**Who it is for**
- Builders of small deposition tools for 150 mm wafers, who buy the robot drive from our catalogue and fit it in their load lock.
- It carries single wafers between cassette, load lock and process chamber, in air and in vacuum. The tool's own elevators and lift pins do all lifting.

**What it must do**
- A two-axis vacuum wafer handler: turn 270 degrees, and reach straight out to stations 325 mm from its axis.
- Half a turn in 2.5 s; full reach in 2 s.
- Payload 53 g. Repeat within 0.5 mm at full reach.
- Take up wafers lying 1 mm off centre; report whether one is aboard and flat.
- Enter a cassette of 4.76 mm pitch, with 4.08 mm free between wafers.

**What it fits**
- From above, a 212.5 mm opening in the chamber floor, with an O-ring rebate 2.7 mm deep.
- Eight 1/4-20 holes on a 238 mm circle; a 3 mm locating hole at 121 mm radius, midway between two of them.
- Above the floor: 110 mm high, 205 mm radius while turning. Below: 250 mm deep, 180 mm radius; leads may hang lower, to a clip.
- The rack gives 24 V, 40 W for the robot, 12 V for its sensors, and suction 0.6 bar below atmosphere.

**Limits**
- 11 kg, so that one person can lower it in.
- Helium leak below 1×10⁻⁶ mbar l/s, at rest and turning.
- Seals renewed without cutting a lead.

**Business**
- 300 a year, at a factory cost under $6,000.
- We are a small precision machine shop with two fitters. Tooling made only for this product may cost $3,000 in all.

**Design reasoning**

## What the load lock asks

The wafer weighs almost nothing, so atmosphere and jams set the loads. Air under the flange pushes it up into the chamber: 0.1 N/mm² × π/4 × 215² = 3.6 kN, or 450 N on each of eight screws. The payload's 0.5 N matters only to the thin blade.

The tool lifts, so two level axes are enough, and neither needs a brake.

## Choosing the arm and its drives

| Choice | Taken | Set aside, and why |
|---|---|---|
| Straight motion | Double parallelogram, geared at the elbow | Belts inside two links: tensioners in vacuum, and belt stretch turns the wafer |
| Motors | In air, behind shaft seals | In vacuum they cool poorly and outgas; magnetic couplings for 11 N m strain the cost aim |
| Extension motor | Rides on the turning part | Fixed to the frame, it would have to follow every turn exactly or the blade would creep |
| Reduction | Toothed belt, then wire rope | One belt stage of 34.5:1 from 21 teeth needs a 469 mm pulley; the room is 360 mm across. Strain-wave gears cost too much |

The riding motor's leads twist. With 300 degrees of travel, a metre of hanging lead takes that at 0.3 degrees a millimetre. The blade's lead and tube also follow the extension's 130 degrees, which makes 0.43.

## Link length

The wafer's centre lies 175 mm ahead of the wrist. The links swing from -60 to +70 degrees about their overlap, and the wrist moves 2L sin φ.

- Reach: 80 mm links just make 325 mm.
- Turning: 2L sin 60° + 11 mm must stay under 205 mm, so L is below 112 mm.

I take 100 mm. Reach is 188 + 175 = 363 mm. Drawn in, the wafer rests 2 mm from the axis and the wrist sweeps 184 mm.

The elbow link keeps its heading through the inner parallelogram. Two 48-tooth gears of module 1, at 48 mm centres, make the outer parallelogram swing equally and oppositely. One gear is split and sprung, so both flanks stay in touch.

## Torque, from motor to shaft

Both motors are NEMA 23 steppers on 105:21 belt stages. The ropes run from a 15 mm capstan to drums of 111 and 88 mm.

- **Rotation:** 5 × 112.25/16.25 = 34.5:1. Normal moves need about 2 N m, an estimate still to be tested. The drive is rated at 7 N m and peaks at 11. The 0.6 N m motor is set to 0.7 A, of the 1.2 A it can take, giving 0.35 × 34.5 = 12 N m before losses.
- **Extension:** 27.5:1. About 1 N m is needed; 4 is rated, 7 the peak. The 0.4 N m motor at 0.85 A gives 0.283 × 27.5 = 7.8 N m before losses.

At 90 degrees a second the motors turn at 520 and 410 rpm. One full step of rotation is 0.052 degrees, or 0.33 mm at full reach.

The 1 mm rope breaks at 680 N and is set to 65 N. At peak, rotation adds 11/0.056 = 196 N to the 20 N left in the slack leg: 216 N, a third of breaking. Each rope end bears on a solid thimble; a light spring lifts it only when the pull there falls below 28 N. The coil therefore keeps its grip without a spring in the load path.

The two legs pull the middle shaft with at most 236 N, up to 43 mm beyond its lower 6807 bearing. Over a 51.5 mm span that bearing takes 236 × 94.5/51.5 = 433 N, against a static rating of some 3 kN.

## Keeping the vacuum in

Three shafts stand one inside the other. Each turning shaft passes two O-rings, squeezed 10 % on a hardened, ground land, with vacuum grease between them. Ferrofluid seals would leak less but strain the cost aim.

The fixed shaft bolts to the air side of the flange, so atmosphere closes that joint. Its six screws enter blind holes.

Tube and sensor leads leave through the hollow inner shaft. Their 10.4 mm gland passes the shaft nut's 10.9 mm bore, so the shaft comes out with its feedthrough.

## A blade for a 4.08 mm gap

The part that enters the cassette is 2.4 mm thick, leaving 0.84 mm above and below. I estimate the tip droop at 0.5 mm with 53 g aboard. Three jack screws level the blade in the tool.

The pocket is 151 mm across, and its wall opens 1.1 mm over a depth of 0.7 mm, 32 degrees from level. At 45 degrees it would take a wafer only 0.5 + 0.7 = 1.2 mm off centre, 0.3 mm too little when the robot's own error adds to the wafer's. The wafer slides down this wall. In air a 235 mm² pad holds it with 235 × 0.06 = 14 N; in vacuum the walls hold it. One sensor under the middle and one near the far rim show whether it is there and flat.

## What each piece is made of

At 300 a year and $3,000 of tooling, casting dies are out. Most shapes stay within reach of lathe, mill and laser.

| Pieces | Material | Process |
|---|---|---|
| Base flange | 6061-T6 | Turned from a sawn disc, polished |
| Drums, collar, elbow disc, retainer, spacer | 6061-T6 | Turned; the drums' rope slots milled |
| Plates, brackets, links, wrist, cable clamp | 6061-T6 | Milled; related bores in one set-up |
| Frame and carrier bars | 6061-T6 | Sawn from flat bar, ends faced |
| Large pulleys | 6061-T6 | Turned from toothed stock |
| Blade; split gear | 6061-T6, hard anodised | Milled; turned and hobbed |
| Outer shaft, capstans, thimbles | 303 stainless | Turned |
| Elbow gear | 303 stainless | Turned and hobbed |
| Middle and inner shafts, pivot pins, elbow shafts, stop pins | 420 stainless | Turned, hardened, ground |
| Capstan shafts | Hardened shaft steel | Ground stock, flats milled |
| Flags, keeper, covers, switch plate | 5052-H32 | Laser cut |

The flange holds 0.82 litre of metal. In stainless it would add 0.82 × 5.2 = 4.3 kg and break the 11 kg limit.

Motors, belts, ropes and fittings, bearings, seals, springs, sensors and plugs are bought.

## Leads that turn and leads that don't

The turning extension drive sweeps 154 mm radius, from 185 to 237 mm below the flange's vacuum face. The fixed trunks are tied back toward the flange, in a bend that ends 175 mm below that face. The turning leads hang down the axis to the tool's clip.

## Building and opening it

1. Bolt the outer shaft to the flange; fit the middle shaft and bearings, close the retainer, then fit the collar and inner shaft.
2. Build the rotation drive on the bench and clamp it on. Fit drum, rope and carrier.
3. Fit the extension drum, then its capstan and motor, each built up on the bench.
4. Tension the ropes from the drums' rims, and again after the run-in.
5. Build the arm, mesh the gears, then fit blade and leads. Leak test.

For new seals, the extension drive, shaft nut and drum come off below, and the blade's plug and tube, the cable clamp's cover and the arm above. The inner shaft then slides out. The outer pair of seals also needs the rotation drive off and the middle shaft out.

## Check against the brief

| Target | Verdict |
|---|---|
| Turn 270°, reach 325 mm | Met: 300°, 363 mm |
| Half turn 2.5 s, full reach 2 s | 2.0 and 1.4 s plus ramps; to be tested with seal drag |
| Payload 53 g | Met for suction; droop to be tested. The pocket takes 150 mm wafers only |
| Repeat 0.5 mm | To be tested; one step is 0.33 mm |
| Wafer 1 mm off centre | To be tested: wafers must slide down so flat a wall. The mouth is wide enough even if the robot uses its whole 0.5 mm: 1 + 0.5 = 1.5 mm, and the pocket takes 0.5 + 1.1 = 1.6 mm, or 1.5 mm with wafers 0.2 mm over size |
| Wafer aboard and flat | To be tested |
| Cassette | Not shown yet: 0.84 mm each side, less 0.5 mm of estimated droop when loaded, leaves 0.34 mm. The tilt of the arm's pivots must be worked out, then both tested |
| Chamber interface | Flange met: 0.25 mm clear round the step. Lowering in is to be tested: the drives reach out wider than the opening and must pass it off centre. The large pulley, out to 107 mm radius, starts 19.6 mm below the step, so the floor must be thinner than that; the buyer must be asked |
| Room above the floor | Met: 98 of 110 mm high, 184 of 205 mm radius |
| Room below | Met: 226 of 250 mm deep, about 160 of 180 mm radius over the motor's plugs |
| 24 V, 40 W | To be tested; rated output is 11 + 6 W |
| Suction at 0.6 bar | Met: 14 N on a payload of 0.5 N |
| 11 kg | Met by estimate: about 9 kg |
| Leak rate | To be tested |
| Seals without cutting leads | Met: the lead's plug, 8 × 6 mm, also passes the nut's bore |
| 300 a year, two fitters | To be tested on the first batch |
| $6,000 | Not costed; parts and hours must be priced before release. Steppers, belts, ropes and O-rings serve it |
| $3,000 tooling | Not costed; no piece needs a die, but fixtures and cutters must be priced too |

Weak spots still open:

- There is no slip clutch. In a straight jam at peak torque the gear pushes with 155 N some 30 mm below a bearing pair 7 mm apart, so one bearing sees 155 × 37/7 = 820 N. That is above the static rating of so small a bearing, some 0.6 kN, and may dent it: the pair must be spread or enlarged, or the extension motor's current cut. A sideways crash at full reach is worse, so the controller must turn only with the arm drawn in; the buyer has yet to be asked for that interlock.
- Steps are counted from a home flag. A lost step shows only at the next homing. Either the motors get encoders, or a homing before each transfer is agreed with the buyer.
- The robot has no guard for its hanging leads; they depend on correct installation. They are shipped coiled in the way of the turning extension drive, so the fitting instructions, not yet written, must have the builder unroll them, tie them back and clip them before power is put on. The coil itself must be moved clear of that sweep, or guarded.

design.py (build123d, millimetres) builds the pieces and their assembly, and ends with product, the parts list, where each made piece names the folder of its shop programs. Its other words: bodies: what moves as one, the first standing still; joins: how the copies of a body hold; joints: a tree, each at 0 in the pose drawn; loops: pins that close a linkage; couples: gears, screws, belts and cables; springs: their two ends; cables: drawn only; order: each copy with the way it comes from, and how far; show: about six seconds of the product at work; stands: false if it is held, hung or bolted down; mounted: what a wall, door or bench holds; part_of: the larger machine; yearly: how many are made in a year; spec: the ratings, loads, sizes and flows of such a product; drives: what moves each axis; tools: tool points with their payload; tolerances: datums, sizes and fits that matter, by piece. Part 1 of 4:

FILE: design.py
"""Two-axis vacuum wafer handler: a base flange, three concentric shafts, two belt and rope drives, a double parallelogram arm."""
from collections import namedtuple
from math import acos, atan2, ceil, cos, degrees, dist, pi, radians, sin, sqrt, tan

from build123d import *


def polar(r, angle, about=(0, 0)):
    return (about[0] + r * cos(radians(angle)), about[1] + r * sin(radians(angle)))


def circle_of(r, count, first=0):
    return [polar(r, first + k * 360 / count) for k in range(count)]


# A turned blank: where it starts, its outside and inside steps as (diameter, end), its grooves as (diameter, start, width),
# and the 20 degree lead-ins that its seals pass as (diameter, place, rise).
Turned = namedtuple("Turned", "start outside inside grooves edge leads", defaults=((), (), 0.3, ()))

# ---- Pose. The robot lies on its side. Drive sizes named _Z run from the flange's vacuum face into the air, arm sizes named _H into the vacuum.
AXIS_HEIGHT = 145.2
HEADING = -20  # of blade and carrier about the main axis
SWING = 20  # of the links, from where they overlap
TURN = (-205, 95)
SWING_IN, SWING_OUT = -60, 70
REACH = (SWING_IN - SWING, SWING_OUT - SWING)

# ---- Fastenings and fits
PITCH = {2.5: 0.45, 3: 0.5, 4: 0.7, 5: 0.8}
CLEAR = {2.5: 2.9, 3: 3.4, 4: 4.5, 5: 5.5}
COUNTERBORE = {3: (6, 3.2), 4: (7.5, 4.2)}
CAP_HEAD = {2.5: (4.5, 2), 3: (5.5, 2.5), 4: (7, 3), 5: (8.5, 4)}  # across, key
WASHER_T, SPRING_WASHER_T = 0.8, 1
SLIP, TIGHT, PRESS, END_PLAY = 0.03, 0.02, 0.03, 0.25
DOWEL_D, DOWEL_L = 3, 10
DOWEL_TIGHT, DOWEL_FREE, DOWEL_DEPTH = DOWEL_D - TIGHT, DOWEL_D + TIGHT, DOWEL_L / 2 + 1
LEAD_IN = 0.3
FLAT = 0.5  # depth of the flats under set screws
CORNER = 3.5  # inside corners of milled outlines
SHIM_T = 1

# ---- Bearings: bore, outside, width, the inner ring's outside, the outer ring's inside
MAIN_BEARING = (35, 47, 7, 38.8, 43.2)  # 6807
INNER_BEARING = (17, 26, 5, 19.9, 23.1)  # 6803
CAPSTAN_BEARING = (6.35, 12.7, 4.76, 8.3, 10.9)  # FR188
PIVOT_BEARING = (6.35, 15.875, 4.98, 9.3, 13)  # FR4
LIPS = {CAPSTAN_BEARING: (13.9, 1.14, 15), PIVOT_BEARING: (17.5, 1.07, 18.5)}  # flanges: across, thick, their recess
PIN_D, SEAT_PRESS = PIVOT_BEARING[0], 0.01
INNER_SEAT_D = INNER_BEARING[1] - SEAT_PRESS
FLOATING_SEAT_D = CAPSTAN_BEARING[1] + 0.02  # the outer ring slides in it
SHOULDER_D = 8.4  # bears on the inner ring alone
WAVE_T, RACE_PLAY = 1, 0.03

# ---- Base flange. It drops into the load lock's floor from above: its rim squeezes the O-ring into a rebate 2.7 deep round the opening.
RIM_D, RIM_T = 254, 10.2
PAN_D, PAN_Z = 212, 36.2
RECESS_D, RECESS_Z = 196, 19
SPIGOT_D = 56
CHAMBER_HOLE_D, CHAMBER_HOLES = 6.8, circle_of(119, 8, 22.5)  # for 1/4-20 screws
CHAMBER_SINK = (11, 6.5)  # the arm passes over the screws' heads
CHAMBER_PIN, CHAMBER_PIN_OUT = polar(121, 180), 4
CHAMBER_CORD = 3.53  # O-ring AS568-267, stretched over the step
BASE_FLANGE = Turned(0, [(RIM_D, RIM_T), (PAN_D + 1.6, RIM_T + 0.6), (PAN_D, PAN_Z)], [(RECESS_D, RECESS_Z), (SPIGOT_D, PAN_Z)],
                     leads=[(SPIGOT_D, PAN_Z, 0.8)])

# ---- Rotary seals. Each shaft turns in two O-rings that are larger than it; their grooves close them on to a hardened and ground land.
# A groove between the two is packed with PFPE vacuum grease
SEAL_SQUEEZE, GREASE_W = 0.1, 2
MAIN_CORD, MAIN_GROOVE_W, SEAL_LAND_D, MAIN_SEAL_Z = 2.5, 3.3, 34.9, (21, 29.5)
INNER_CORD, INNER_GROOVE_W, INNER_LAND_D, INNER_SEAL_Z = 2, 2.7, 16.9, (7, 15)


def seal_grooves(land, cord, width, places):
    return [*((land + 2 * cord * (1 - SEAL_SQUEEZE), z, width) for z in places), (land + cord, (sum(places) + width - GREASE_W) / 2, GREASE_W)]


# ---- Outer shaft
BOSS_D, BOSS_T = 88, 9.5
BOSS_SCREWS = circle_of(37.5, 6)
OUTER_D, CLAMP_SEAT_D = 62, 60
SUPPORT_Z, OUTER_END_Z = 82, 96.5
MAIN_BEARING_Z = (36, 87.5)
SPIGOT_SEAL_Z, SPIGOT_GROOVE_D = 28, 52
RETAINER_T, RETAINER_SCREWS = 3, circle_of(26.75, 4, 45)
OUTER_SHAFT = Turned(RECESS_Z, [(SPIGOT_D - 0.05, PAN_Z), (BOSS_D, PAN_Z + BOSS_T), (OUTER_D, SUPPORT_Z), (CLAMP_SEAT_D - SLIP, OUTER_END_Z)],
                     [(MAIN_BEARING[0] + 0.4, MAIN_BEARING_Z[0] - 1), (43.5, MAIN_BEARING_Z[0]), (MAIN_BEARING[1], OUTER_END_Z)],
                     [(SPIGOT_GROOVE_D, SPIGOT_SEAL_Z, MAIN_GROOVE_W), *seal_grooves(SEAL_LAND_D, MAIN_CORD, MAIN_GROOVE_W, MAIN_SEAL_Z)])
SPACER_END_Z = MAIN_BEARING_Z[1] - END_PLAY  # short, so that the wave spring preloads the balls
BEARING_SPACER = Turned(MAIN_BEARING_Z[0] + MAIN_BEARING[2], [(MAIN_BEARING[1] - 0.1, SPACER_END_Z)], [(43, SPACER_END_Z)], edge=0.2)
MAIN_WAVE_Z = MAIN_BEARING_Z[1] + MAIN_BEARING[2]
RETAINER = Turned(MAIN_WAVE_Z + WAVE_T, [(MAIN_BEARING[1] - 0.1, OUTER_END_Z), (CLAMP_SEAT_D - 0.5, OUTER_END_Z + RETAINER_T)],
                  [(41, OUTER_END_Z + RETAINER_T)])

# ---- Middle and inner shaft
MIDDLE_Z, MIDDLE_END_Z, HUB_SEAT_D = -2, 146, 32
COLLAR_END_Z, DRUM_HUB_Z = 12, 103.5
INNER_BEARING_Z = (MIDDLE_Z, MIDDLE_END_Z - INNER_BEARING[2])
MIDDLE_SHAFT = Turned(MIDDLE_Z, [(HUB_SEAT_D - SLIP, COLLAR_END_Z), (SEAL_LAND_D, MAIN_BEARING_Z[0] - 1),
                                 (MAIN_BEARING[0], MAIN_BEARING_Z[0] + MAIN_BEARING[2]), (38, MAIN_BEARING_Z[1]),
                                 (MAIN_BEARING[0], DRUM_HUB_Z), (HUB_SEAT_D - SLIP, MIDDLE_END_Z)],
                      [(INNER_SEAT_D, MIDDLE_Z + INNER_BEARING[2]), (23.5, MIDDLE_Z + INNER_BEARING[2] + 1), (17.5, INNER_BEARING_Z[1] - 1),
                       (23.5, INNER_BEARING_Z[1]), (INNER_SEAT_D, MIDDLE_END_Z)],
                      seal_grooves(INNER_LAND_D, INNER_CORD, INNER_GROOVE_W, INNER_SEAL_Z), leads=[(SEAL_LAND_D, COLLAR_END_Z, 0.6)])
COLLAR_SCREW_Z, DRUM_SCREW_Z, HUB_SCREW_ANGLES, HUB_FLAT_L = 7, 108, (0, 90), 7
HEAD_D, HEAD_H, PILOT_DEPTH = 28, 23.5, 2
HEAD_SCREWS, HEAD_DOWEL = [polar(10, a) for a in (72, 144, 216, 288)], polar(10, 180)
INNER_BORE, CABLE_SLOT_W, CABLE_SLOT_DEPTH, GLAND_L = 8.5, 9, 17, 11
CABLE_EXIT = 110  # of the slot, from the driving link
SMALL_HUB_Z, SMALL_SEAT_D, SMALL_SCREW_Z = MIDDLE_END_Z + WAVE_T, 13, 154
SMALL_SCREW_ANGLES = [HEADING + SWING - 90 - CABLE_EXIT + a for a in (0, 70)]
NUT_Z, NUT_THREAD, INNER_END_Z = 165, (12, 1), 172  # 8 N m on the nut press the drum on to its shoulder with 55 MPa
GLAND_D, GLAND_KEY = 10.4, 9  # the nut's 10.9 bore passes over them, so the shaft comes out with its feedthrough in it
RING_SHOULDER_D = INNER_BEARING[3] - 0.1
# Only the first journal has the bearing's size: the seal land passes through that ring clear, and the second ring slides under the wave spring
INNER_SHAFT = Turned(-HEAD_H, [(HEAD_D - SLIP, MIDDLE_Z - 1), (RING_SHOULDER_D, MIDDLE_Z), (INNER_BEARING[0], MIDDLE_Z + INNER_BEARING[2] + 0.5),
                               (INNER_LAND_D, INNER_BEARING_Z[1] - 1), (INNER_BEARING[0] - SLIP, SMALL_HUB_Z), (SMALL_SEAT_D - SLIP, NUT_Z - 3),
                               (NUT_THREAD[0], INNER_END_Z)],
                     [(INNER_BORE, INNER_END_Z)], [(10.6, NUT_Z - 3, 2)], leads=[(INNER_BEARING[0] - SLIP, SMALL_HUB_Z, 0.4)])

# ---- Belt stage, the same in both drives: MXL, 2.032 mm pitch
BELT_PITCH, BELT_TEETH, BELT_W, BELT_T, PITCH_LINE = 2.032, 138, 9.5, 0.6, 0.254
PULLEY_TEETH, PINION_TEETH = 105, 21
GROOVE_W, GROOVE_DEPTH, GROOVE_FLANK = 0.84, 0.69, 20  # ISO 5294, MXL
PULLEY_D, PINION_D = (BELT_PITCH * z / pi - 2 * PITCH_LINE for z in (PULLEY_TEETH, PINION_TEETH))
BELT_CENTRES = 70.9
PULLEY_HUB_D, PULLEY_HUB_L, PULLEY_W = 30, 8.7, 12.7
PULLEY_L = PULLEY_HUB_L + PULLEY_W
PULLEY = Turned(0, [(PULLEY_HUB_D, PULLEY_HUB_L), (PULLEY_D, PULLEY_L)], [(PIN_D + 0.02, PULLEY_L)])
PINION_L, PINION_HUB_D, PINION_HUB_L, PINION_SCREW_Z, PINION_FLANGE_T = 16.5, 15, 4.6, 14.2, 0.8
SET_SCREW_ANGLE = 173

# ---- Size 23 motors: NEMA 23 face
MOTOR_SQUARE, MOTOR_HOLES, MOTOR_PILOT_D, MOTOR_FLANGE_T = 56.4, 47.14, 38.1, 5
MOTOR_L, MOTOR_SEAM, MOTOR_SHAFT_OUT, MOTOR_TAIL = 52, 33.3, 20.6, 17
SHORT_MOTOR_L, SHORT_MOTOR_SHAFT_OUT, MOTOR_NOTCH = 31, 24, (8.5, 7)
GROMMET_Z, GROMMET_ANGLE = 44.5, 175
MOTOR_SCREWS = circle_of(MOTOR_HOLES / sqrt(2), 4, 45)
BELT_TAKE_UP = 2  # each way

# ---- Rotation drive
PLATE_Z, BAR_Z, END_PLATE_Z, END_PLATE_T = 86.5, 96, 141.5, 6.35
FRAME_FACE, FRAME_W, BAR_T, BAR_W = -92, 60, 9.5, 28.6
CAPSTAN_AT, CAPSTAN_D = (-73, 0), 15
BAR_CENTRES = [(FRAME_FACE + BAR_W / 2, side * (FRAME_W - BAR_T) / 2) for side in (1, -1)]
BAR_PITCH = 7  # a screw on one side of the bar's middle, a dowel on the other
RING_R, EAR = 54.5, (-33, 51.5)  # the clamp ear's face and its top
CLAMP_Y, CLAMP_SEAT_X, SLIT_W = 42.5, -26, 2
TIE_HOLES_Y, TRUNK_D, LATCH_PINS = (12.7, -12.7), 10, [(-6, 0), (6, 0)]
LEAD_TIE_AT, LEAD_D, LEAD_EYE_T, LEAD_LOOP = (-23, 37), 4.5, 0.8, (0, -6.5, 5.5)
PULLEY_Z, MOTOR_Z = 47.1, 75.5
MOTOR_ANGLE, MOTOR_TWIST = -86, 23
MOTOR_AT = polar(BELT_CENTRES, MOTOR_ANGLE, CAPSTAN_AT)
BRACKET_Z, FOOT_Z, FOOT_IN, FOOT_TOP, RISER = 70.6, 78.6, -55.5, 12, (-21.5, -28)
FOOT_SCREWS = [(CAPSTAN_AT[0] + side * 12.5, -7) for side in (1, -1)]
CAPSTAN_SCREW_Z = (112.7, 136.7)
CAPSTAN_END_Z = END_PLATE_Z - END_PLAY
LONG_CAPSTAN = Turned(BAR_Z, [(SHOULDER_D, BAR_Z + 1), (CAPSTAN_D, CAPSTAN_END_Z - 1), (SHOULDER_D, CAPSTAN_END_Z)], [(PIN_D + 0.02, CAPSTAN_END_Z)], edge=0.2)
LONG_SHAFT = Turned(PULLEY_Z, [(PIN_D, END_PLATE_Z + 5.5)])
LONG_SHAFT_FLATS = [(PULLEY_Z + 1, PULLEY_Z + 8), *((z - 3.5, z + 3.5) for z in CAPSTAN_SCREW_Z)]

# ---- Drums and ropes. The coil walks along its capstan as the drum turns; over the whole travel it stays between the drum's lips.
ROPE_D, ROPE_PITCH = 1.25, 1.3
DRUM_Z, CARRIER_Z, DRUM_D, DRUM_LIP, LIP_W = 112.3, 135.5, 111, 1, 0.8
ROTATION_DRUM = Turned(DRUM_HUB_Z, [(50, DRUM_Z), (DRUM_D + 2 * DRUM_LIP, CARRIER_Z)], [(HUB_SEAT_D, CARRIER_Z)],
                       [(DRUM_D, DRUM_Z + LIP_W, CARRIER_Z - DRUM_Z - 2 * LIP_W)])
TRACK_HOLE, TRACK_HOLE_Z, TRACK_HOLE_ANGLE = (2, 3), 130.5, 117
SMALL_DRUM_Z, SMALL_DRUM_END_Z, SMALL_DRUM_D = 159, 173, 88
EXTENSION_DRUM = Turned(SMALL_HUB_Z, [(RING_SHOULDER_D, SMALL_HUB_Z + 2), (30, SMALL_DRUM_Z), (SMALL_DRUM_D + 2 * DRUM_LIP, SMALL_DRUM_END_Z)],
                        [(SMALL_SEAT_D, NUT_Z), (30, SMALL_DRUM_END_Z)],
                        [(SMALL_DRUM_D, SMALL_DRUM_Z + 1.2, 11.6)])
# A rope has its turns on the capstan from coil_z. Its lower and its upper end wrap the drum, by more than the travel: (wrap, z).
# Each then turns by its bend, round a ramp, into a slot in the drum's face. A screw pulls on the lower end; the upper has a ball.
# It is drawn closed, in so many laps, through the places (angle, z) between its two ends
Rope = namedtuple("Rope", "drum_d centres angle travel coil_z turns ends bends laps closing")
ROPE_SINK, RAMP_R, RAMP_RUN_IN = 3.2, 8, 14  # the rope's depth under the face
ROTATION_ROPE = Rope(DRUM_D, -CAPSTAN_AT[0], 180, TURN, 118.9, 9, ((232, DRUM_Z + ROPE_SINK), (302, CARRIER_Z - ROPE_SINK)), (60, 60),
                     3, ((384, 124), (692, 121.6), (738, 114.5)))
EXTENSION_ROPE = Rope(SMALL_DRUM_D, 54.5, HEADING + 30, REACH, 163.6, 4, ((163, SMALL_DRUM_Z + ROPE_SINK), (110, SMALL_DRUM_END_Z - ROPE_SINK)),
                      (72, 65), 2, ())
# Screw and ball each bear on a thimble, which the rope pulls solid against the drum: it is set to 65 N, under a tenth of its breaking load.
# A light spring round each thimble does nothing until torque unloads that end below 28 N. It then lifts the thimble and takes up the
# other end's stretch (2.5 mm at peak torque), so that the coil keeps its grip on the capstan
ROPE_SPRING_D, ROPE_SPRING_WIRE, ROPE_SPRING_FREE, ROPE_SPRING_L = 6.2, 0.8, 17, 10
THIMBLE_L, THIMBLE_BORE = ROPE_SPRING_L + 2, 3.1
THIMBLE = Turned(0, [(4.4, ROPE_SPRING_L), (6, THIMBLE_L)], [(THIMBLE_BORE, THIMBLE_L)], edge=0.15)
# Along the rope from the ramp's end; slots and pockets have (width, depth). The terminal's slot keeps it from turning.
# The screw comes in from the rim, through its thimble and a hole in the bridge between slot and pocket
ROPE_SLOT, THROAT, TERMINAL_SLOT, SCREW_SLOT, SPRING_POCKET = (3.2, 4.1), (2, 4.1), (5.6, 6.5), (6.4, 6.4), (10, 6.5)
RAMP_OUT = (5, (ROPE_SLOT[0] - ROPE_D) / 2)
# With the rope slack and both springs out, the screw has caught 3 mm of thread; drawn up, it has 5 mm left to take up
TERMINAL_AT, TERMINAL_KEY, TERMINAL_L, TERMINAL_THREAD, SWAGE_D = 9.5, 5.5, 31, 24, 3
BRIDGE, BRIDGE_HOLE_D, SPRING_SEAT_L, SCREW_SLOT_END = (52, 55), 3.2, 8, 92
# The carrier plate shuts the ball's pocket in the rotation drum, a keeper that in the extension drum
BALL_D, BALL_LIFT, BALL_POCKET_AT = 4.8, 6, 20.5
BALL_AT = round(THIMBLE_L + sqrt((BALL_D / 2) ** 2 - (THIMBLE_BORE / 2 + THIMBLE.edge) ** 2), 1)
BALL_POCKET_L = ceil(BALL_AT + BALL_D / 2 + BALL_LIFT - 0.5)
KEEPER_SIDES, KEEPER_T, KEEPER_SCREWS = (-6, 13), 1.21, [(4.5, 8.5), (17.5, 8.5)]

# ---- Stops and home switches
STOP_D, STOP_R, DRUM_STOP_ANGLES, STOP_SHANK = 5, 46, (112.5, 157.5), 9
FIXED_STOP_ANGLE = (sum(DRUM_STOP_ANGLES) + sum(TURN)) / 2 + 180  # met a degree past each end of the range
STOP_TIGHT = STOP_D - TIGHT
STOP_PIN = Turned(-STOP_SHANK, [(STOP_TIGHT + PRESS, 0), (6.3, 5.5), (4, 13.8)])
ARM_STOP_R, ARM_STOP_L, ARM_STOP_OUT, ARM_STOP_GAP = 25, 16, 8, 12.5
ARM_STOPS = [polar(ARM_STOP_R, a) for a in (REACH[0] - ARM_STOP_GAP, REACH[1] + ARM_STOP_GAP)]
FLAG_T, FLAG_W, FLAG_L, FLAG_HOLES = 0.91, 8, 33.5, (4.5, 11)
ROTATION_FLAG, EXTENSION_FLAG = (28.5, -66), (19.5, 130)  # root radius, angle
ROTATION_SWITCH, EXTENSION_SWITCH = (57.5, 24), (46.5, 52 - HEADING)  # radius, angle
SWITCH_HOLES, SWITCH_EAR_T = [(12, 9.5), (12, -9.5)], 3
SWITCH_PLATE_T, SWITCH_PLATE_SCREWS = 1.52, [polar(37.5, a) for a in (10, 45)]

# ---- Carrier and extension drive, in the carrier's own directions
CARRIER_R, YOKE_Z, YOKE_T = 62.5, 148.7, 7.9
YOKE_R = 95  # yoke and bar pass inside the fixed trunks
CARRIER_SCREWS, CARRIER_DOWEL = circle_of(38, 4, 45), polar(38, 0)
RAIL_END, RAIL_IN, RAIL_OUT = -20, 46, 60
YOKE_SCREWS, YOKE_DOWELS = [(-11, 53), (-11, -53), (22, -50), (53, -10)], [(3, -53), (54, 5)]
YOKE_TOP_Z, TOP_PLATE_Z, TOP_PLATE_T = YOKE_Z + YOKE_T, 197.6, 7.9
SHORT_CAPSTAN_AT, BELT_ANGLE = polar(EXTENSION_ROPE.centres, EXTENSION_ROPE.angle - HEADING), -45
SHORT_BAR = Pos(40.5, 0) * Rot(0, 0, 90)  # inside the belt, between pulley and pinion
SHORT_BAR_HOLES = [(-9.9, 0), (3.3, 0)], [(-3.3, 0), (9.9, 0)]  # screws, dowels
TOP_PULLEY_Z, TOP_SCREW_Z = TOP_PLATE_Z - SHIM_T - PULLEY_L, YOKE_TOP_Z + 3.8
# Capstan, pulley and shim stand solid between the two inner rings. The motor plate's bearing locates the shaft, the yoke's floats
SHORT_CAPSTAN_END_Z = TOP_PULLEY_Z
SHORT_CAPSTAN = Turned(YOKE_TOP_Z, [(SHOULDER_D, YOKE_TOP_Z + 1), (CAPSTAN_D, SHORT_CAPSTAN_END_Z)], [(PIN_D + 0.02, SHORT_CAPSTAN_END_Z)],
                       edge=0.2)
SHORT_SHAFT = Turned(YOKE_TOP_Z - 5.5, [(PIN_D, TOP_PLATE_Z + 5.5)])
SHORT_SHAFT_FLATS = [(TOP_SCREW_Z - 3, TOP_SCREW_Z + 4), (TOP_PULLEY_Z + 1, TOP_PULLEY_Z + 8)]
TOP_TIE_AT = (17, 0)

# ---- Arm
LINK_L, LINK_SPACING = 100, 48
BASE_H, HOUSING_T = -0.5, 12  # every pivot has a pair of bearings in a housing this thick
# Each shaft's cap washer is screwed solid on its end, and a wave spring presses the inner rings toward the shaft's shoulder with 55 N.
# The rings slide on the journal, so 0.3 mm of scatter in the stack moves that preload by 10 N; the arm's weight rests on the shoulders
PIVOT_SPRING, PIVOT_SPRING_FREE, PIVOT_SPRING_L, JOURNAL_D = (6.6, 9), 3.6, 2, PIN_D - 0.005
COLLAR_D, COLLAR_SPIGOT_D, COLLAR_SCREWS, COLLAR_DOWEL = 58, 38, circle_of(24, 4, 45), polar(24, 180)
COLLAR = Turned(-BASE_H - 3, [(COLLAR_SPIGOT_D - SLIP, -BASE_H), (COLLAR_D, COLLAR_END_Z)], [(HUB_SEAT_D, COLLAR_END_Z)])
IDLER_H, IDLER_T, IDLER_W, IDLER_END_R = BASE_H + HOUSING_T + SHIM_T, 8, 14, 16
DRIVING_H, DRIVING_HUB_R, ELBOW_R = HEAD_H - PILOT_DEPTH, 17, 19.5
ELBOW_H = DRIVING_H + HOUSING_T + SHIM_T
DISC_H, DISC_D, DISC_T = ELBOW_H + HOUSING_T + SHIM_T, 56, 5
OUTER_T, BOSS_R, BOW, BOW_W = 6, 11, 13.5, 12
OUTER_EDGE = 3  # 1.5 clear of the bowed link's boss at the outer stop
OUTER_H = DISC_H + DISC_T
OUTER_TOP_H = OUTER_H + OUTER_T
CAP_D, CAP_T, CAP_SCREWS = 23, 10, circle_of(8, 3)
CAP_DOWEL = polar(8, 180)
WRIST_H = OUTER_TOP_H + SHIM_T
# The idler's gear is split. Its ring is wound on by one tooth against two springs, so that both flanks bear, with 0.3 N m
GEAR_MODULE, GEAR_TEETH, GEAR_BACKLASH, GEAR_W, GEAR_HUB_D = 1, LINK_SPACING, 0.05, 6.5, 14
GEAR_D, HALF_W, RING_BORE, RING_PLAY = GEAR_MODULE * (GEAR_TEETH + 2), 3.5, 26, 0.1
GEAR_H, GEAR_SCREWS, GEAR_SCREW_Z = IDLER_H - 2 * HALF_W, circle_of(10, 2, 90), 10.4
GEAR_L, IDLER_GEAR_L = DRIVING_H - PIVOT_SPRING_L - GEAR_H, 2 * HALF_W + IDLER_T + 0.5
GEAR = Turned(0, [(GEAR_D, GEAR_W), (GEAR_HUB_D - SLIP, GEAR_L)], [(PIN_D + 0.02, GEAR_L)], edge=0.2)
SPLIT_GEAR = Turned(0, [(GEAR_D, HALF_W), (RING_BORE - 2 * SLIP, 2 * HALF_W), (GEAR_HUB_D - SLIP, IDLER_GEAR_L)], [(PIN_D + 0.02, IDLER_GEAR_L)],
                    edge=0.2)
GEAR_RING = Turned(0, [(GEAR_D, HALF_W - RING_PLAY)], [(RING_BORE, HALF_W - RING_PLAY)], edge=0.2)
GEAR_CLOCK = 240 + 180 / GEAR_TEETH  # half a tooth, so that the links swing alike
FLANK_TURN = degrees(2 * GEAR_BACKLASH / LINK_SPACING)  # of each half, up to its flank
GEAR_SPRING_R, GEAR_SPRING_D, GEAR_SPRING_WIRE, GEAR_SPRING_FREE, GEAR_POCKET = 17.4, 4, 0.6, 12.5, (6.8, 2.1)
WIND = 2 * pi * GEAR_SPRING_R / GEAR_TEETH
GEAR_SPRING_L = round(GEAR_SPRING_FREE - WIND + 2 * GEAR_SPRING_R * radians(FLANK_TURN), 2)
END_GAP, END_THREAD = 0.5, 7  # the idler shaft stops short of its lower cap washer, which clamps the gear
ELBOW_DISC = Turned(DISC_H - SHIM_T, [(SHOULDER_D, DISC_H), (DISC_D, OUTER_H)], [(PIN_D + 0.02, OUTER_H)])
PIN_SEAT_D, PIN_HEAD_D, PIN_HEAD_T = 8, 11, 1.5
ELBOW_SHAFT = Turned(GEAR_H, [(JOURNAL_D, OUTER_H + 0.2), (PIN_SEAT_D - SLIP, OUTER_TOP_H), (CAP_D, OUTER_TOP_H + CAP_T)])
# A laminated shim under and one over the elbow link are peeled until the idler's side of each parallelogram stands level with the other
IDLER_SHAFT = Turned(GEAR_H + END_GAP, [(JOURNAL_D, GEAR_H + IDLER_GEAR_L), (7.9, ELBOW_H - SHIM_T),
                                        (JOURNAL_D, DISC_H + HOUSING_T + PIVOT_SPRING_L)])
PIVOT_PIN = Turned(-PIN_HEAD_T, [(PIN_HEAD_D, 0), (PIN_SEAT_D + PRESS, OUTER_T + SHIM_T), (JOURNAL_D, OUTER_T + SHIM_T + HOUSING_T + PIVOT_SPRING_L)],
                   edge=0.2)

# ---- Cable clamp at the elbow: along the elbow link, down the stack, outward
SLEEVE_D, SLEEVE_GRIP = 7, 6.4  # the cover squeezes the sleeve into its groove
CLAMP_FROM, CLAMP_W, CLAMP_H, CLAMP_L, CLAMP_T, CLAMP_COVER_T = 22, 30, 88, 60, 8.5, 1.21
GUARD_W, GUARD_L, GUARD_T = 12, 12, 11
CLAMP_BEND_AT, CLAMP_BEND_R = (-5, 28), 21
CLAMP_SCREWS = [(x, CLAMP_H - ELBOW_H - HOUSING_T / 2) for x in (17.5, 25)]
COVER_SCREWS = [(4, CLAMP_BEND_AT[1] + side * 12) for side in (1, -1)]

# ---- Wrist and blade, from the first wrist pivot. The pocket takes a 150 mm wafer
BLADE_FROM, BLADE_ROOT_END, WAFER_AT, BLADE_TIP = 62, 96, 175, 270
TONGUE_T, ROOT_W, ROOT_T, BLADE_W, BLADE_T = 6, 48, 6.5, 60, 4
THIN_FROM, TIP_T = BLADE_ROOT_END, 2.4  # a SEMI E1 cassette of 4.76 pitch leaves 4.08 between wafers: 0.84 above and below
NOSE_RISE, NOSE_ANGLE = 0.8, 30
POCKET_D, POCKET_DEPTH, LEDGE_W, RELIEF = 151, 0.7, 4, 0.2  # the wafer slides down the wall and lies on its rim and the pad's land
MOUTH_W = 1.1  # the wall's width all round: it takes wafers 1.5 off centre and 0.2 over size
# The root stands clear of the tongue on three jack screws, set from above in the tool: two give pitch (2.8 mm at the tip, each way), the third roll.
# The four blade screws lock it with 0.2 N m; each lies beside a jack and in line with it, so the root is not bent
JACK_D, JACK_PITCH, JACK_L, JACK_GAP, JACK_STEP = 4, 0.5, 6, 0.5, 6.5
ROOT_MIDDLE, ROOT_ROW = (BLADE_FROM + BLADE_ROOT_END) / 2, 18.5
BLADE_JACKS = [(ROOT_MIDDLE - 2 * JACK_STEP, ROOT_ROW), (ROOT_MIDDLE + 2 * JACK_STEP, ROOT_ROW), (ROOT_MIDDLE, -ROOT_ROW)]
BLADE_SCREWS = [(ROOT_MIDDLE + k * JACK_STEP, side * ROOT_ROW) for k in (-1, 1) for side in (1, -1)]
STRIP_FROM, STRIP_TO, STRIP_W, STRIP_T, REBATE = 68, 267, 26, 0.38, BLADE_T - TIP_T + 0.4
CHANNEL_Y, CHANNEL_W, LEAD_Y, LEAD_W, CHANNEL_DEPTH, PORT_X = -7.5, 5, 0.5, 4, 0.6, 76
PAD_AT, PAD_W, PAD_L, PAD_LAND = 225, 9, 28, 2.5  # the land round the pad is level with the ledges and seals on the wafer's back
SUCTION_X, SUCTION_D = (PAD_AT - 2, PAD_AT + 2), 2
SENSORS, SENSOR_D, SENSOR_T = [(WAFER_AT, 5), (241, LEAD_Y)], 8, 1
AMPLIFIER_AT, AMPLIFIER, AMPLIFIER_SCREWS = (75, 6), (22, 17, 4.5), [(-3, 4), (7, 4)]
AMPLIFIER_PLUG, PLUG_IN = (9, 7, 2.8), 4
AMPLIFIER_SOCKET = Pos(PLUG_IN - AMPLIFIER[0] / 2, -3, AMPLIFIER[2] / 2)
WRIST_TIE_AT, WRIST_TIE_D = (24, 3), 5

# ---- Frames
SPINDLE = Location(Plane(origin=(0, 0, AXIS_HEIGHT), x_dir=(0, 1, 0), z_dir=(1, 0, 0)))
TURRET = SPINDLE * Rot(0, 0, HEADING)
BELT_LINE = Pos(*SHORT_CAPSTAN_AT) * Rot(0, 0, BELT_ANGLE)
ARM = TURRET * Rot(180, 0, 0)
ELBOW_AT, WRIST_AT = polar(LINK_L, 90 - SWING), (2 * LINK_L * sin(radians(SWING)), 0)
DRIVING = ARM * Rot(0, 0, 90 - SWING)
IDLER = ARM * Pos(LINK_SPACING, 0) * Rot(0, 0, 90 - SWING)
ELBOW = ARM * Pos(*ELBOW_AT)
OUTER = ELBOW * Rot(0, 0, SWING - 90)
BOWED = ELBOW * Pos(LINK_SPACING, 0) * Rot(0, 0, SWING - 90)
WRIST = ARM * Pos(*WRIST_AT)
ENDS, PIVOTS = [(0, 0), (LINK_L, 0)], [(0, 0), (LINK_SPACING, 0)]
FOOT, HEAD = (Align.CENTER, Align.CENTER, Align.MIN), (Align.CENTER, Align.CENTER, Align.MAX)


def at(z, point=(0, 0), turn=0):
    return Pos(*point, z) * Rot(0, 0, turn)


def on(z, points=((0, 0),)):
    """Places on a face that looks up."""
    return [Pos(*p, z) for p in points]


def under(z, points=((0, 0),)):
    """Places on a face that looks down."""
    return [Pos(*p, z) * Rot(180, 0, 0) for p in points]


def radial(r, z, angles):
    """Places that look outward."""
    return [at(z, turn=a) * Pos(r, 0) * Rot(0, 90, 0) for a in angles]


def moved(place, points):
    return [tuple((place * Pos(*p)).position)[:2] for p in points]


def pointing(r, angle):
    return Rot(0, 0, angle) * Pos(r, 0)


# ---- Features
def half_section(blank):
    """Corners (radius, z) of a turned blank's outside and inside, both from its start to its end, with the edges broken."""
    sides = []
    for steps, way in ((blank.outside, 1), (blank.inside, -1)):
        points, z = [], blank.start
        for k, (d, end) in enumerate(steps):
            for place, other, along in ((z, k - 1, 1), (end, k + 1, -1)):
                rise = way * (d - steps[other][0]) / 2 if 0 <= other < len(steps) else 1
                c = blank.edge * (rise > blank.edge + 0.25 and end - z > 0.9)
                lead = sum(up + way * (d - across) / 2 for across, where, up in blank.leads if where == place and abs(d - across) < 0.5)
                c, long = (lead, lead / tan(radians(20))) if lead else (c, c)
                corner = [(d / 2 - way * c, place - blank.start), (d / 2, place - blank.start + along * long)]
                points += corner[::along] if c else corner[:1]
            z = end
        sides.append(points)
    return sides[0], sides[1] or [(0, 0), (0, sides[0][-1][1])]


def diameter_at(blank, z, inside=False):
    return next(d for d, end in (blank.inside if inside else blank.outside) if z < end)


def is_inner(blank, groove):
    d, z, _ = groove
    return bool(blank.inside) and abs(d - diameter_at(blank, z, True)) < abs(d - diameter_at(blank, z))


def turn(blank):
    outside, inside = half_section(blank)
    with BuildSketch(Plane.XZ) as section:
        Polygon(*outside, *inside[::-1], align=None)
        for groove in blank.grooves:
            d, z, w = groove
            with Locations((d / 2, z - blank.start)):
                Rectangle(d / 4, w, align=(Align.MAX if is_inner(blank, groove) else Align.MIN, Align.MIN), mode=Mode.SUBTRACT)
    revolve(section.sketch, Axis.Z)


def drill(places, d, depth):
    with Locations(*places):
        Cylinder(d / 2, depth, align=HEAD, mode=Mode.SUBTRACT)


def tap(places, d, depth, through=False):
    drill(places, d, depth)
    if not through:
        drill(places, round(d - PITCH[d], 2), depth + 3 * PITCH[d])


def counterbore(places, d, depth):
    drill(places, CLEAR[d], depth)
    drill(places, *COUNTERBORE[d])


def bore(places, d, depth):
    drill(places, d, depth)
    with Locations(*places):
        Cone(d / 2, d / 2 + LEAD_IN, LEAD_IN, align=HEAD, mode=Mode.SUBTRACT)


def bearing_seat(places, depth, sizes=PIVOT_BEARING, floating=False):
    """A light press, up to the flange; a floating bearing slides in, and has the end play under its flange."""
    _, lip_t, recess_d = LIPS[sizes]
    d, play = (FLOATING_SEAT_D, END_PLAY) if floating else (sizes[1] - SEAT_PRESS, 0)
    drill(places, recess_d + 2 * play, lip_t + play)
    bore([p * at(-lip_t - play) for p in places], d, depth - lip_t - play)


def flat(d, z0, z1, depth=FLAT):
    with Locations((d / 2 - depth, 0, z0)):
        Box(2 * depth, d, z1 - z0, align=(Align.MIN, Align.CENTER, Align.MIN), mode=Mode.SUBTRACT)


def outline(*corners):
    """A face through corners (x, y) or (x, y, radius)."""
    points = [Vector(*c[:2]) for c in corners]
    ends = []
    for k, c in enumerate(corners):
        p = points[k]
        a, b = (points[k - 1] - p).normalized(), (points[(k + 1) % len(points)] - p).normalized()
        r, half = c[2] if len(c) > 2 else 0, radians(a.get_angle(b)) / 2
        ends.append((p + a * (r / tan(half)), p + (a + b).normalized() * (r / sin(half) - r), p + b * (r / tan(half)), r))
    with BuildSketch() as face:
        with BuildLine():
            for k, (first, middle, last, r) in enumerate(ends):
                Line(ends[k - 1][2], first)
                if r:
                    ThreePointArc(first, middle, last)
        make_face()
    return face.sketch


def band(a, ra, b, rb):
    """Two circles and the tangents between them."""
    along, lean = degrees(atan2(b[1] - a[1], b[0] - a[0])), degrees(acos((ra - rb) / dist(a, b)))
    with BuildSketch() as face:
        with BuildLine():
            first = ThreePointArc(*(polar(ra, along + t, a) for t in (lean, 180, -lean)))
            second = ThreePointArc(*(polar(rb, along + t, b) for t in (-lean, 0, lean)))
            Line(first @ 1, second @ 0)
            Line(second @ 1, first @ 0)
        make_face()
    return face.sketch


def hollow_corners(sketch):
    """The corners of a face that a cutter would leave round."""
    face = sketch.face()
    return [v for v in face.outer_wire().vertices() if sum(face.is_inside(Vector(*polar(0.05, a, (v.X, v.Y)))) for a in range(5, 360, 20)) > 10]


def belt_grooves(teeth):
    """The grooves of an MXL pulley."""
    pitch_r = BELT_PITCH * teeth / 2 / pi
    root = pitch_r - PITCH_LINE - GROOVE_DEPTH
    half = lambda r: GROOVE_W / 2 + (r - root) * tan(radians(GROOVE_FLANK))
    with BuildSketch() as grooves:
        with PolarLocations(0, teeth):
            Polygon((root, -half(root)), (pitch_r, -half(pitch_r)), (pitch_r, half(pitch_r)), (root, half(root)), align=None)
    return grooves.sketch


def gear_gaps():
    """The gaps between involute teeth of 20 degrees; a tooth stands on +x."""
    pitch_r = GEAR_MODULE * GEAR_TEETH / 2
    base, root, beyond = pitch_r * cos(radians(20)), pitch_r - 1.25 * GEAR_MODULE, pitch_r + 1.1 * GEAR_MODULE
    involute = lambda r: tan(acos(base / r)) - acos(base / r)
    half = lambda r: degrees((pi * GEAR_MODULE / 2 + GEAR_BACKLASH) / (2 * pitch_r) + involute(r) - involute(pitch_r))
    with BuildSketch() as gap:
        with BuildLine():
            flanks = [ThreePointArc(*(polar(r, side * half(r)) for r in (root, pitch_r, beyond))) for side in (1, -1)]
            for end in (0, 1):
                Line(flanks[0] @ end, flanks[1] @ end)
        make_face()
    with BuildSketch() as gaps:
        with PolarLocations(0, GEAR_TEETH, 180 / GEAR_TEETH):
            add(gap.sketch)
    return gaps.sketch


def rope_lean(rope):
    """Half the angle between the two places where the crossed rope leaves its drum."""
    return degrees(acos((rope.drum_d + CAPSTAN_D + 2 * ROPE_D) / 2 / rope.centres))


def rope_ends(rope):
    return [rope.angle + side * (rope_lean(rope) + wrap) for side, (wrap, _) in zip((1, -1), rope.ends)]


def rope_face(rope, end):
    """The drum's face at a rope's end. The rope leaves the track on +x, running clockwise."""
    return at(rope.ends[end][1], turn=rope_ends(rope)[end]) * Rot(0 if end else 180, 0, 0) * at(ROPE_SINK)


def ramp_centre(rope):
    return (rope.drum_d / 2 - RAMP_R - 0.05, 0)


def rope_chord(rope, end):
    """On that face: the end of the ramp, with x along the rope."""
    return at(0, polar(RAMP_R + ROPE_D / 2, -rope.bends[end], ramp_centre(rope)), -rope.bends[end] - 90)


def rope_seat(rope, end):
    """On that face: the wall that thimble and spring stand on."""
    return rope_chord(rope, end) * Pos(BALL_POCKET_AT if end else BRIDGE[1], 0)


def rope_slots(rope, end):
    """On that face: each slot's middle line, width and depth."""
    chord, r = rope_chord(rope, end), RAMP_R + ROPE_SLOT[0] / 2
    with BuildLine() as ramp:
        bend = ThreePointArc(*(polar(r, -k * rope.bends[end] / 2, ramp_centre(rope)) for k in range(3)))
        Line(bend @ 0 + (0, RAMP_RUN_IN), bend @ 0)
        Line(bend @ 1, *moved(chord, [RAMP_OUT]))
    lower = [(TERMINAL_SLOT[0] / 2, BRIDGE[0] - TERMINAL_SLOT[0] / 2, TERMINAL_SLOT), (BRIDGE[1] + SPRING_SEAT_L - 2, SCREW_SLOT_END, SCREW_SLOT)]
    upper = [(RAMP_OUT[0], BALL_POCKET_AT + 2, THROAT)]
    return [(ramp.wire(), *ROPE_SLOT)] + [(Wire.make_polygon(moved(chord, [(a, 0), (b, 0)]), False), *slot) for a, b, slot in (lower, upper)[end]]


def spring_pocket(rope, end):
    with BuildSketch(rope_seat(rope, end)) as pocket:
        RectangleRounded(BALL_POCKET_L if end else SPRING_SEAT_L, SPRING_POCKET[0], 2.1, align=(Align.MIN, Align.CENTER))
    return pocket.sketch


def rope_seats(rope, start):
    """The ramps, slots and springs' pockets of both ends, and the screw's hole."""
    faces = [at(-start) * rope_face(rope, end) for end in (0, 1)]
    for end, face in enumerate(faces):
        for line, width, depth in rope_slots(rope, end):
            with BuildSketch(face) as slot:
                SlotArc(line, width)
            extrude(slot.sketch, depth, dir=-Plane(face).z_dir, mode=Mode.SUBTRACT)
        extrude(face * spring_pocket(rope, end), SPRING_POCKET[1], dir=-Plane(face).z_dir, mode=Mode.SUBTRACT)
    drill([faces[0] * rope_seat(rope, 0) * at(-ROPE_SINK) * Rot(0, 90, 0)], BRIDGE_HOLE_D, BRIDGE[1] - BRIDGE[0] + 1)


def gear_pockets(side):
    """For the split gear's springs: the gear's (1) and the ring's (-1) stand a tooth apart."""
    with BuildSketch() as pockets:
        with PolarLocations(GEAR_SPRING_R, 2):
            with Locations((0, side * WIND / 2)):
                RectangleRounded(GEAR_POCKET[0], GEAR_SPRING_FREE, 1.7)
    return pockets.sketch


def flag_screws(flag):
    return moved(pointing(*flag), [(x, 0) for x in FLAG_HOLES])


BAR_SCREWS = [(x - BAR_PITCH, y) for x, y in BAR_CENTRES]
BAR_DOWELS = [(x + BAR_PITCH, y) for x, y in BAR_CENTRES]
SHORT_BAR_SCREWS, SHORT_BAR_DOWELS = (moved(SHORT_BAR, holes) for holes in SHORT_BAR_HOLES)
MOTOR_PLACE = at(0, MOTOR_AT, MOTOR_TWIST)
TOP_MOTOR_SCREWS = moved(Pos(BELT_CENTRES, 0), MOTOR_SCREWS)
DRUM_STOPS = [polar(STOP_R, a) for a in DRUM_STOP_ANGLES]
FIXED_STOP = polar(STOP_R, FIXED_STOP_ANGLE)
MOVING_ARM_STOP = polar(ARM_STOP_R, HEADING)
KEEPER_PLACE = rope_face(EXTENSION_ROPE, 1) * rope_seat(EXTENSION_ROPE, 1)


# ---- Flange and shafts
def cable_slot(angle=0):
    with BuildSketch() as slot:
        SlotCenterPoint(polar(HEAD_D / 2, angle), (0, 0), CABLE_SLOT_W)
    return slot.sketch

def make_base_flange():
    with BuildPart() as part:
        turn(BASE_FLANGE)
        bore(on(RIM_T, CHAMBER_HOLES), CHAMBER_HOLE_D, RIM_T)
        bore(under(0, CHAMBER_HOLES), *CHAMBER_SINK)
        bore(on(RIM_T, [CHAMBER_PIN]), DOWEL_TIGHT, DOWEL_L - CHAMBER_PIN_OUT + 1)
        tap(on(PAN_Z, BOSS_SCREWS), 5, 10)
    return part.part


def make_outer_shaft():
    with BuildPart() as part:
        turn(OUTER_SHAFT)
        drill(on(PAN_Z + BOSS_T - RECESS_Z, BOSS_SCREWS), CLEAR[5], BOSS_T)
        tap(on(OUTER_END_Z - RECESS_Z, RETAINER_SCREWS), 3, 6.5)
    return part.part


def make_bearing_retainer():
    with BuildPart() as part:
        turn(RETAINER)
        drill(on(OUTER_END_Z + RETAINER_T - RETAINER.start, RETAINER_SCREWS), CLEAR[3], RETAINER_T)
    return part.part


def make_bearing_spacer():
    with BuildPart() as part:
        turn(BEARING_SPACER)
    return part.part


def make_middle_shaft():
    with BuildPart() as part:
        turn(MIDDLE_SHAFT)
        for z in (COLLAR_SCREW_Z, DRUM_SCREW_Z):
            flat(HUB_SEAT_D, z - MIDDLE_Z - HUB_FLAT_L / 2, z - MIDDLE_Z + HUB_FLAT_L / 2, 2 * FLAT)
    return part.part


def make_inner_shaft():
    with BuildPart() as part:
        turn(INNER_SHAFT)
        extrude(cable_slot(), CABLE_SLOT_DEPTH, mode=Mode.SUBTRACT)
        tap(under(0, HEAD_SCREWS), 3, 7)
        drill(under(0, [HEAD_DOWEL]), DOWEL_TIGHT, DOWEL_DEPTH)
        flat(SMALL_SEAT_D, HEAD_H + SMALL_SCREW_Z - HUB_FLAT_L / 2, HEAD_H + SMALL_SCREW_Z + HUB_FLAT_L / 2)
    return part.part


# ---- Rotation drive
def make_support_plate(slit=True):
    top, middle = BAR_Z - SUPPORT_Z, (PLATE_Z + BAR_Z) / 2 - SUPPORT_Z
    step = PLATE_Z - SUPPORT_Z
    with BuildPart() as part:
        with BuildSketch(Plane.XY.offset(step)) as plate:
            Circle(RING_R)
            Rectangle(-FRAME_FACE, FRAME_W, align=(Align.MAX, Align.CENTER))
            add(outline((EAR[0], 0), (0, 0), (0, EAR[1]), (*EAR, 1)))
            with Locations((EAR[0], FRAME_W / 2)):
                Rectangle(RING_R, RING_R, align=(Align.MAX, Align.MIN), mode=Mode.SUBTRACT)
            fillet(hollow_corners(plate.sketch_local), CORNER)
        extrude(amount=top - step)
        with BuildSketch():
            Circle(RING_R - 1.5)
            with Locations((EAR[0] + 1, FRAME_W / 2 - 1)):
                add(outline((0, 0, CORNER), (0, RING_R), (-RING_R, RING_R), (-RING_R, 0)), mode=Mode.SUBTRACT)
        extrude(amount=step)
        bore(under(0), CLAMP_SEAT_D, top)
        if slit:
            Box(SLIT_W, 2 * RING_R, top, align=(Align.CENTER, Align.MIN, Align.MIN), mode=Mode.SUBTRACT)
        bearing_seat(on(top, [CAPSTAN_AT]), top, CAPSTAN_BEARING)
        counterbore(under(step, BAR_SCREWS), 4, top)
        drill(on(top, BAR_DOWELS), DOWEL_FREE, DOWEL_DEPTH)
        tap(on(top, FOOT_SCREWS), 4, top, through=True)
        tap(on(top, SWITCH_PLATE_SCREWS), 3, 8)
        drill(on(top, [FIXED_STOP]), STOP_TIGHT, top)
        tap(under(0, [LEAD_TIE_AT]), 3, 8.5)
        clamp = [Pos(EAR[0], CLAMP_Y, middle) * Rot(0, -90, 0)]
        drill(clamp, COUNTERBORE[4][0], CLAMP_SEAT_X - EAR[0])
        drill(clamp, CLEAR[4], -EAR[0])
        tap(clamp, 4, 11 - EAR[0])
    return part.part


def make_bar(length, screws, dowels):
    with BuildPart() as part:
        Box(BAR_W, BAR_T, length, align=FOOT)
        for face, z in ((on, length), (under, 0)):
            tap(face(z, screws), 4, 11)
            drill(face(z, dowels), DOWEL_TIGHT, DOWEL_DEPTH)
    return part.part


def make_frame_bar():
    return make_bar(END_PLATE_Z - BAR_Z, [(-BAR_PITCH, 0)], [(BAR_PITCH, 0)])


def make_end_plate():
    with BuildPart() as part:
        with Locations((FRAME_FACE - CAPSTAN_AT[0], 0)):
            Box(BAR_W, FRAME_W, END_PLATE_T, align=(Align.MIN, Align.CENTER, Align.MIN))
        local = Pos(-CAPSTAN_AT[0], 0)
        bearing_seat(under(0), END_PLATE_T, CAPSTAN_BEARING)
        counterbore(on(END_PLATE_T, moved(local, BAR_SCREWS)), 4, END_PLATE_T)
        drill(under(0, moved(local, BAR_DOWELS)), DOWEL_FREE, END_PLATE_T)
        tap([local * Pos(FRAME_FACE, y, END_PLATE_T / 2) * Rot(0, -90, 0) for y in TIE_HOLES_Y], 3, 7)
    return part.part


def make_motor_bracket():
    """Cranked, so that the pinion lines up with the pulley. It slides on its foot to tension the belt."""
    half = MOTOR_SQUARE / 2 + 0.5
    near, low, far = moved(MOTOR_PLACE, [(-half, half), (-half, -half), (half, -half)])
    heel = (FOOT_IN, far[1] + (far[0] - FOOT_IN) / tan(radians(MOTOR_TWIST)))
    neck = (FRAME_FACE, near[1] + (FRAME_FACE - near[0]) * tan(radians(MOTOR_TWIST)))
    with BuildPart() as part:
        extrude(outline((FRAME_FACE, RISER[0]), (*neck, CORNER), (*near, 5), (*low, 5), (*far, 5), (*heel, CORNER), (FOOT_IN, RISER[0])),
                MOTOR_Z - BRACKET_Z, dir=(0, 0, 1))
        with Locations((FRAME_FACE, RISER[1])):
            Box(FOOT_IN - FRAME_FACE, RISER[0] - RISER[1], PLATE_Z - BRACKET_Z, align=Align.MIN)
        with Locations((FRAME_FACE, RISER[1], FOOT_Z - BRACKET_Z)):
            Box(FOOT_IN - FRAME_FACE, FOOT_TOP - RISER[1], PLATE_Z - FOOT_Z, align=Align.MIN)
        with BuildSketch():
            with Locations(*FOOT_SCREWS):
                SlotCenterToCenter(2 * BELT_TAKE_UP, CLEAR[4], rotation=90)
            with Locations(CAPSTAN_AT):
                SlotCenterToCenter(2 * BELT_TAKE_UP, 9, rotation=90)
        extrude(amount=PLATE_Z - BRACKET_Z, mode=Mode.SUBTRACT)
        drill(under(0, [MOTOR_AT]), MOTOR_PILOT_D + 0.1, MOTOR_Z - BRACKET_Z)
        tap(under(0, moved(MOTOR_PLACE, MOTOR_SCREWS)), 4, MOTOR_Z - BRACKET_Z, through=True)
    return part.part


def make_large_pulley():
    with BuildPart() as part:
        turn(PULLEY)
        extrude(belt_grooves(PULLEY_TEETH), PULLEY_L, mode=Mode.SUBTRACT)
        tap(radial(PULLEY_HUB_D / 2, PULLEY_HUB_L / 2, [0]), 4, PULLEY_HUB_D / 2 - 1, through=True)
    return part.part


def make_capstan(blank, screws, angles):
    with BuildPart() as part:
        turn(blank)
        for z in screws:
            tap(radial(CAPSTAN_D / 2, z - blank.start, angles), 3, CAPSTAN_D / 2 - 1, through=True)
    return part.part


def make_rotation_capstan():
    return make_capstan(LONG_CAPSTAN, CAPSTAN_SCREW_Z, [0])


def make_capstan_shaft(blank, flats):
    with BuildPart() as part:
        turn(blank)
        for z0, z1 in flats:
            flat(PIN_D, z0 - blank.start, z1 - blank.start)
    return part.part


def make_rotation_capstan_shaft():
    return make_capstan_shaft(LONG_SHAFT, LONG_SHAFT_FLATS)


def make_rotation_drum():
    face, back = DRUM_Z - DRUM_HUB_Z, CARRIER_Z - DRUM_HUB_Z
    hub_r = ROTATION_DRUM.outside[0][0] / 2
    with BuildPart() as part:
        turn(ROTATION_DRUM)
        tap(radial(hub_r, DRUM_SCREW_Z - DRUM_HUB_Z, HUB_SCREW_ANGLES), 4, hub_r - 10, through=True)
        drill(under(face, DRUM_STOPS), STOP_TIGHT, STOP_SHANK + 1)
        tap(under(face, flag_screws(ROTATION_FLAG)), 3, 8.5)
        tap(on(back, moved(Rot(0, 0, HEADING), CARRIER_SCREWS)), 4, 8.5)
        drill(on(back, moved(Rot(0, 0, HEADING), [CARRIER_DOWEL])), DOWEL_FREE, DOWEL_DEPTH)
        rope_seats(ROTATION_ROPE, DRUM_HUB_Z)
        drill(radial(DRUM_D / 2, TRACK_HOLE_Z - DRUM_HUB_Z, [TRACK_HOLE_ANGLE]), *TRACK_HOLE)
    return part.part


def make_rope_thimble():
    """Its flange takes the screw's head or the ball; its shank guides the spring and ends its travel."""
    with BuildPart() as part:
        turn(THIMBLE)
    return part.part


def make_stop_pin():
    with BuildPart() as part:
        turn(STOP_PIN)
    return part.part


def make_home_flag():
    with BuildPart() as part:
        extrude(outline((0, -FLAG_W / 2, 1), (FLAG_L, -FLAG_W / 2, 1), (FLAG_L, FLAG_W / 2, 1), (0, FLAG_W / 2, 1)), FLAG_T)
        drill(on(FLAG_T, [(x, 0) for x in FLAG_HOLES]), CLEAR[3], FLAG_T)
    return part.part


def make_switch_plate():
    r, angle = ROTATION_SWITCH
    ears = moved(pointing(r, angle), [(17, -15), (17, 15)])
    with BuildPart() as part:
        extrude(outline((32, -2, 2), (50, -2, 4), (*ears[0], 3), (*ears[1], 3), (22, 53, 8), (-6, 55, 3), (-28, 52, 2), (-28, 47, 2), (4, 49, 6),
                        (19, 27, 6), (30, 13, 10)), SWITCH_PLATE_T)
        drill(on(SWITCH_PLATE_T, SWITCH_PLATE_SCREWS + moved(pointing(r, angle), SWITCH_HOLES)), CLEAR[3], SWITCH_PLATE_T)
    return part.part


# ---- Extension drive
def make_carrier_plate():
    t, rim = YOKE_Z - CARRIER_Z, sqrt(CARRIER_R ** 2 - RAIL_END ** 2)
    with BuildPart() as part:
        with BuildSketch():
            Circle(CARRIER_R)
            add(outline((-53, -24, 6), (RAIL_END, -rim), (RAIL_END, -70), (70, -70), (70, 70), (RAIL_END, 70), (RAIL_END, rim), (-53, 24, 6)),
                mode=Mode.INTERSECT)
        extrude(amount=t)
        bore(under(0), HUB_SEAT_D, t)
        counterbore(on(t, CARRIER_SCREWS), 4, t)
        drill(on(t, [CARRIER_DOWEL]), DOWEL_TIGHT, t)
        tap(on(t, YOKE_SCREWS), 4, t, through=True)
        drill(on(t, YOKE_DOWELS), DOWEL_TIGHT, DOWEL_DEPTH)
        drill(on(t, ARM_STOPS), STOP_TIGHT, ARM_STOP_L - ARM_STOP_OUT + 1)
    return part.part


def make_carrier_yoke():
    """Two rails that reach round the small drum's hub, and the foot of the second capstan frame"""
    with BuildPart() as part:
        with BuildSketch():
            add(outline((RAIL_END, -RAIL_OUT, 1), (2 * YOKE_R, -RAIL_OUT), (2 * YOKE_R, RAIL_OUT + 6), (22, RAIL_OUT + 6, 20), (RAIL_END, RAIL_OUT, 1),
                        (RAIL_END, RAIL_IN, 1), (0, RAIL_IN, 10), (36, 14, 10), (36, -14, 10), (0, -RAIL_IN, 10), (RAIL_END, -RAIL_IN, 1)))
            Circle(YOKE_R, mode=Mode.INTERSECT)
        extrude(amount=YOKE_T)
        bearing_seat(on(YOKE_T, [SHORT_CAPSTAN_AT]), YOKE_T, CAPSTAN_BEARING, floating=True)
        counterbore(on(YOKE_T, YOKE_SCREWS), 4, YOKE_T)
        counterbore(under(0, moved(BELT_LINE, SHORT_BAR_SCREWS)), 4, YOKE_T)
        drill(on(YOKE_T, YOKE_DOWELS + moved(BELT_LINE, SHORT_BAR_DOWELS)), DOWEL_FREE, YOKE_T)
        tap(on(YOKE_T, moved(pointing(*EXTENSION_SWITCH), SWITCH_HOLES)), 3, YOKE_T, through=True)
    return part.part


def make_carrier_bar():
    return make_bar(TOP_PLATE_Z - YOKE_TOP_Z, *SHORT_BAR_HOLES)


def make_motor_plate():
    """Holds the second capstan's outer bearing. The motor slides in slots to tension the belt."""
    with BuildPart() as part:
        extrude(outline((-12, -10, 8), (40, -33, 10), (51, -33, CORNER), (68, -52, 5), (108, -41, 5), (119, -21, 5), (114, 34, 5), (70, 60, 5),
                        (-3, 54, 5)), TOP_PLATE_T)
        with BuildSketch():
            with Locations(*TOP_MOTOR_SCREWS):
                SlotCenterToCenter(2 * BELT_TAKE_UP, CLEAR[4])
            with Locations((BELT_CENTRES, 0)):
                SlotCenterToCenter(2 * BELT_TAKE_UP, MOTOR_PILOT_D + 0.3)
        extrude(amount=TOP_PLATE_T, mode=Mode.SUBTRACT)
        bearing_seat(under(0), TOP_PLATE_T, CAPSTAN_BEARING)
        counterbore(on(TOP_PLATE_T, SHORT_BAR_SCREWS), 4, TOP_PLATE_T)
        drill(under(0, SHORT_BAR_DOWELS), DOWEL_FREE, TOP_PLATE_T)
        tap(on(TOP_PLATE_T, [TOP_TIE_AT]), 3, TOP_PLATE_T, through=True)
    return part.part


def make_extension_capstan():
    return make_capstan(SHORT_CAPSTAN, [TOP_SCREW_Z], HUB_SCREW_ANGLES)


def make_extension_capstan_shaft():
    return make_capstan_shaft(SHORT_SHAFT, SHORT_SHAFT_FLATS)


def make_extension_drum():
    face, back = SMALL_DRUM_Z - SMALL_HUB_Z, SMALL_DRUM_END_Z - SMALL_HUB_Z
    hub_r = EXTENSION_DRUM.outside[1][0] / 2
    with BuildPart() as part:
        turn(EXTENSION_DRUM)
        tap(radial(hub_r, SMALL_SCREW_Z - SMALL_HUB_Z, SMALL_SCREW_ANGLES), 4, hub_r - 5, through=True)
        drill(under(face, [MOVING_ARM_STOP]), STOP_TIGHT, ARM_STOP_L - ARM_STOP_OUT + 1)
        tap(on(back, flag_screws(EXTENSION_FLAG) + moved(KEEPER_PLACE, KEEPER_SCREWS)), 3, 8.5)
        rope_seats(EXTENSION_ROPE, SMALL_HUB_Z)
    return part.part


def make_rope_keeper():
    inner, outer = KEEPER_SIDES
    with BuildPart() as part:
        extrude(outline((0, inner, 1), (BALL_POCKET_L, inner, 1), (BALL_POCKET_L, outer, 3), (0, outer, 3)), KEEPER_T)
        drill(on(KEEPER_T, KEEPER_SCREWS), CLEAR[3], KEEPER_T)
    return part.part
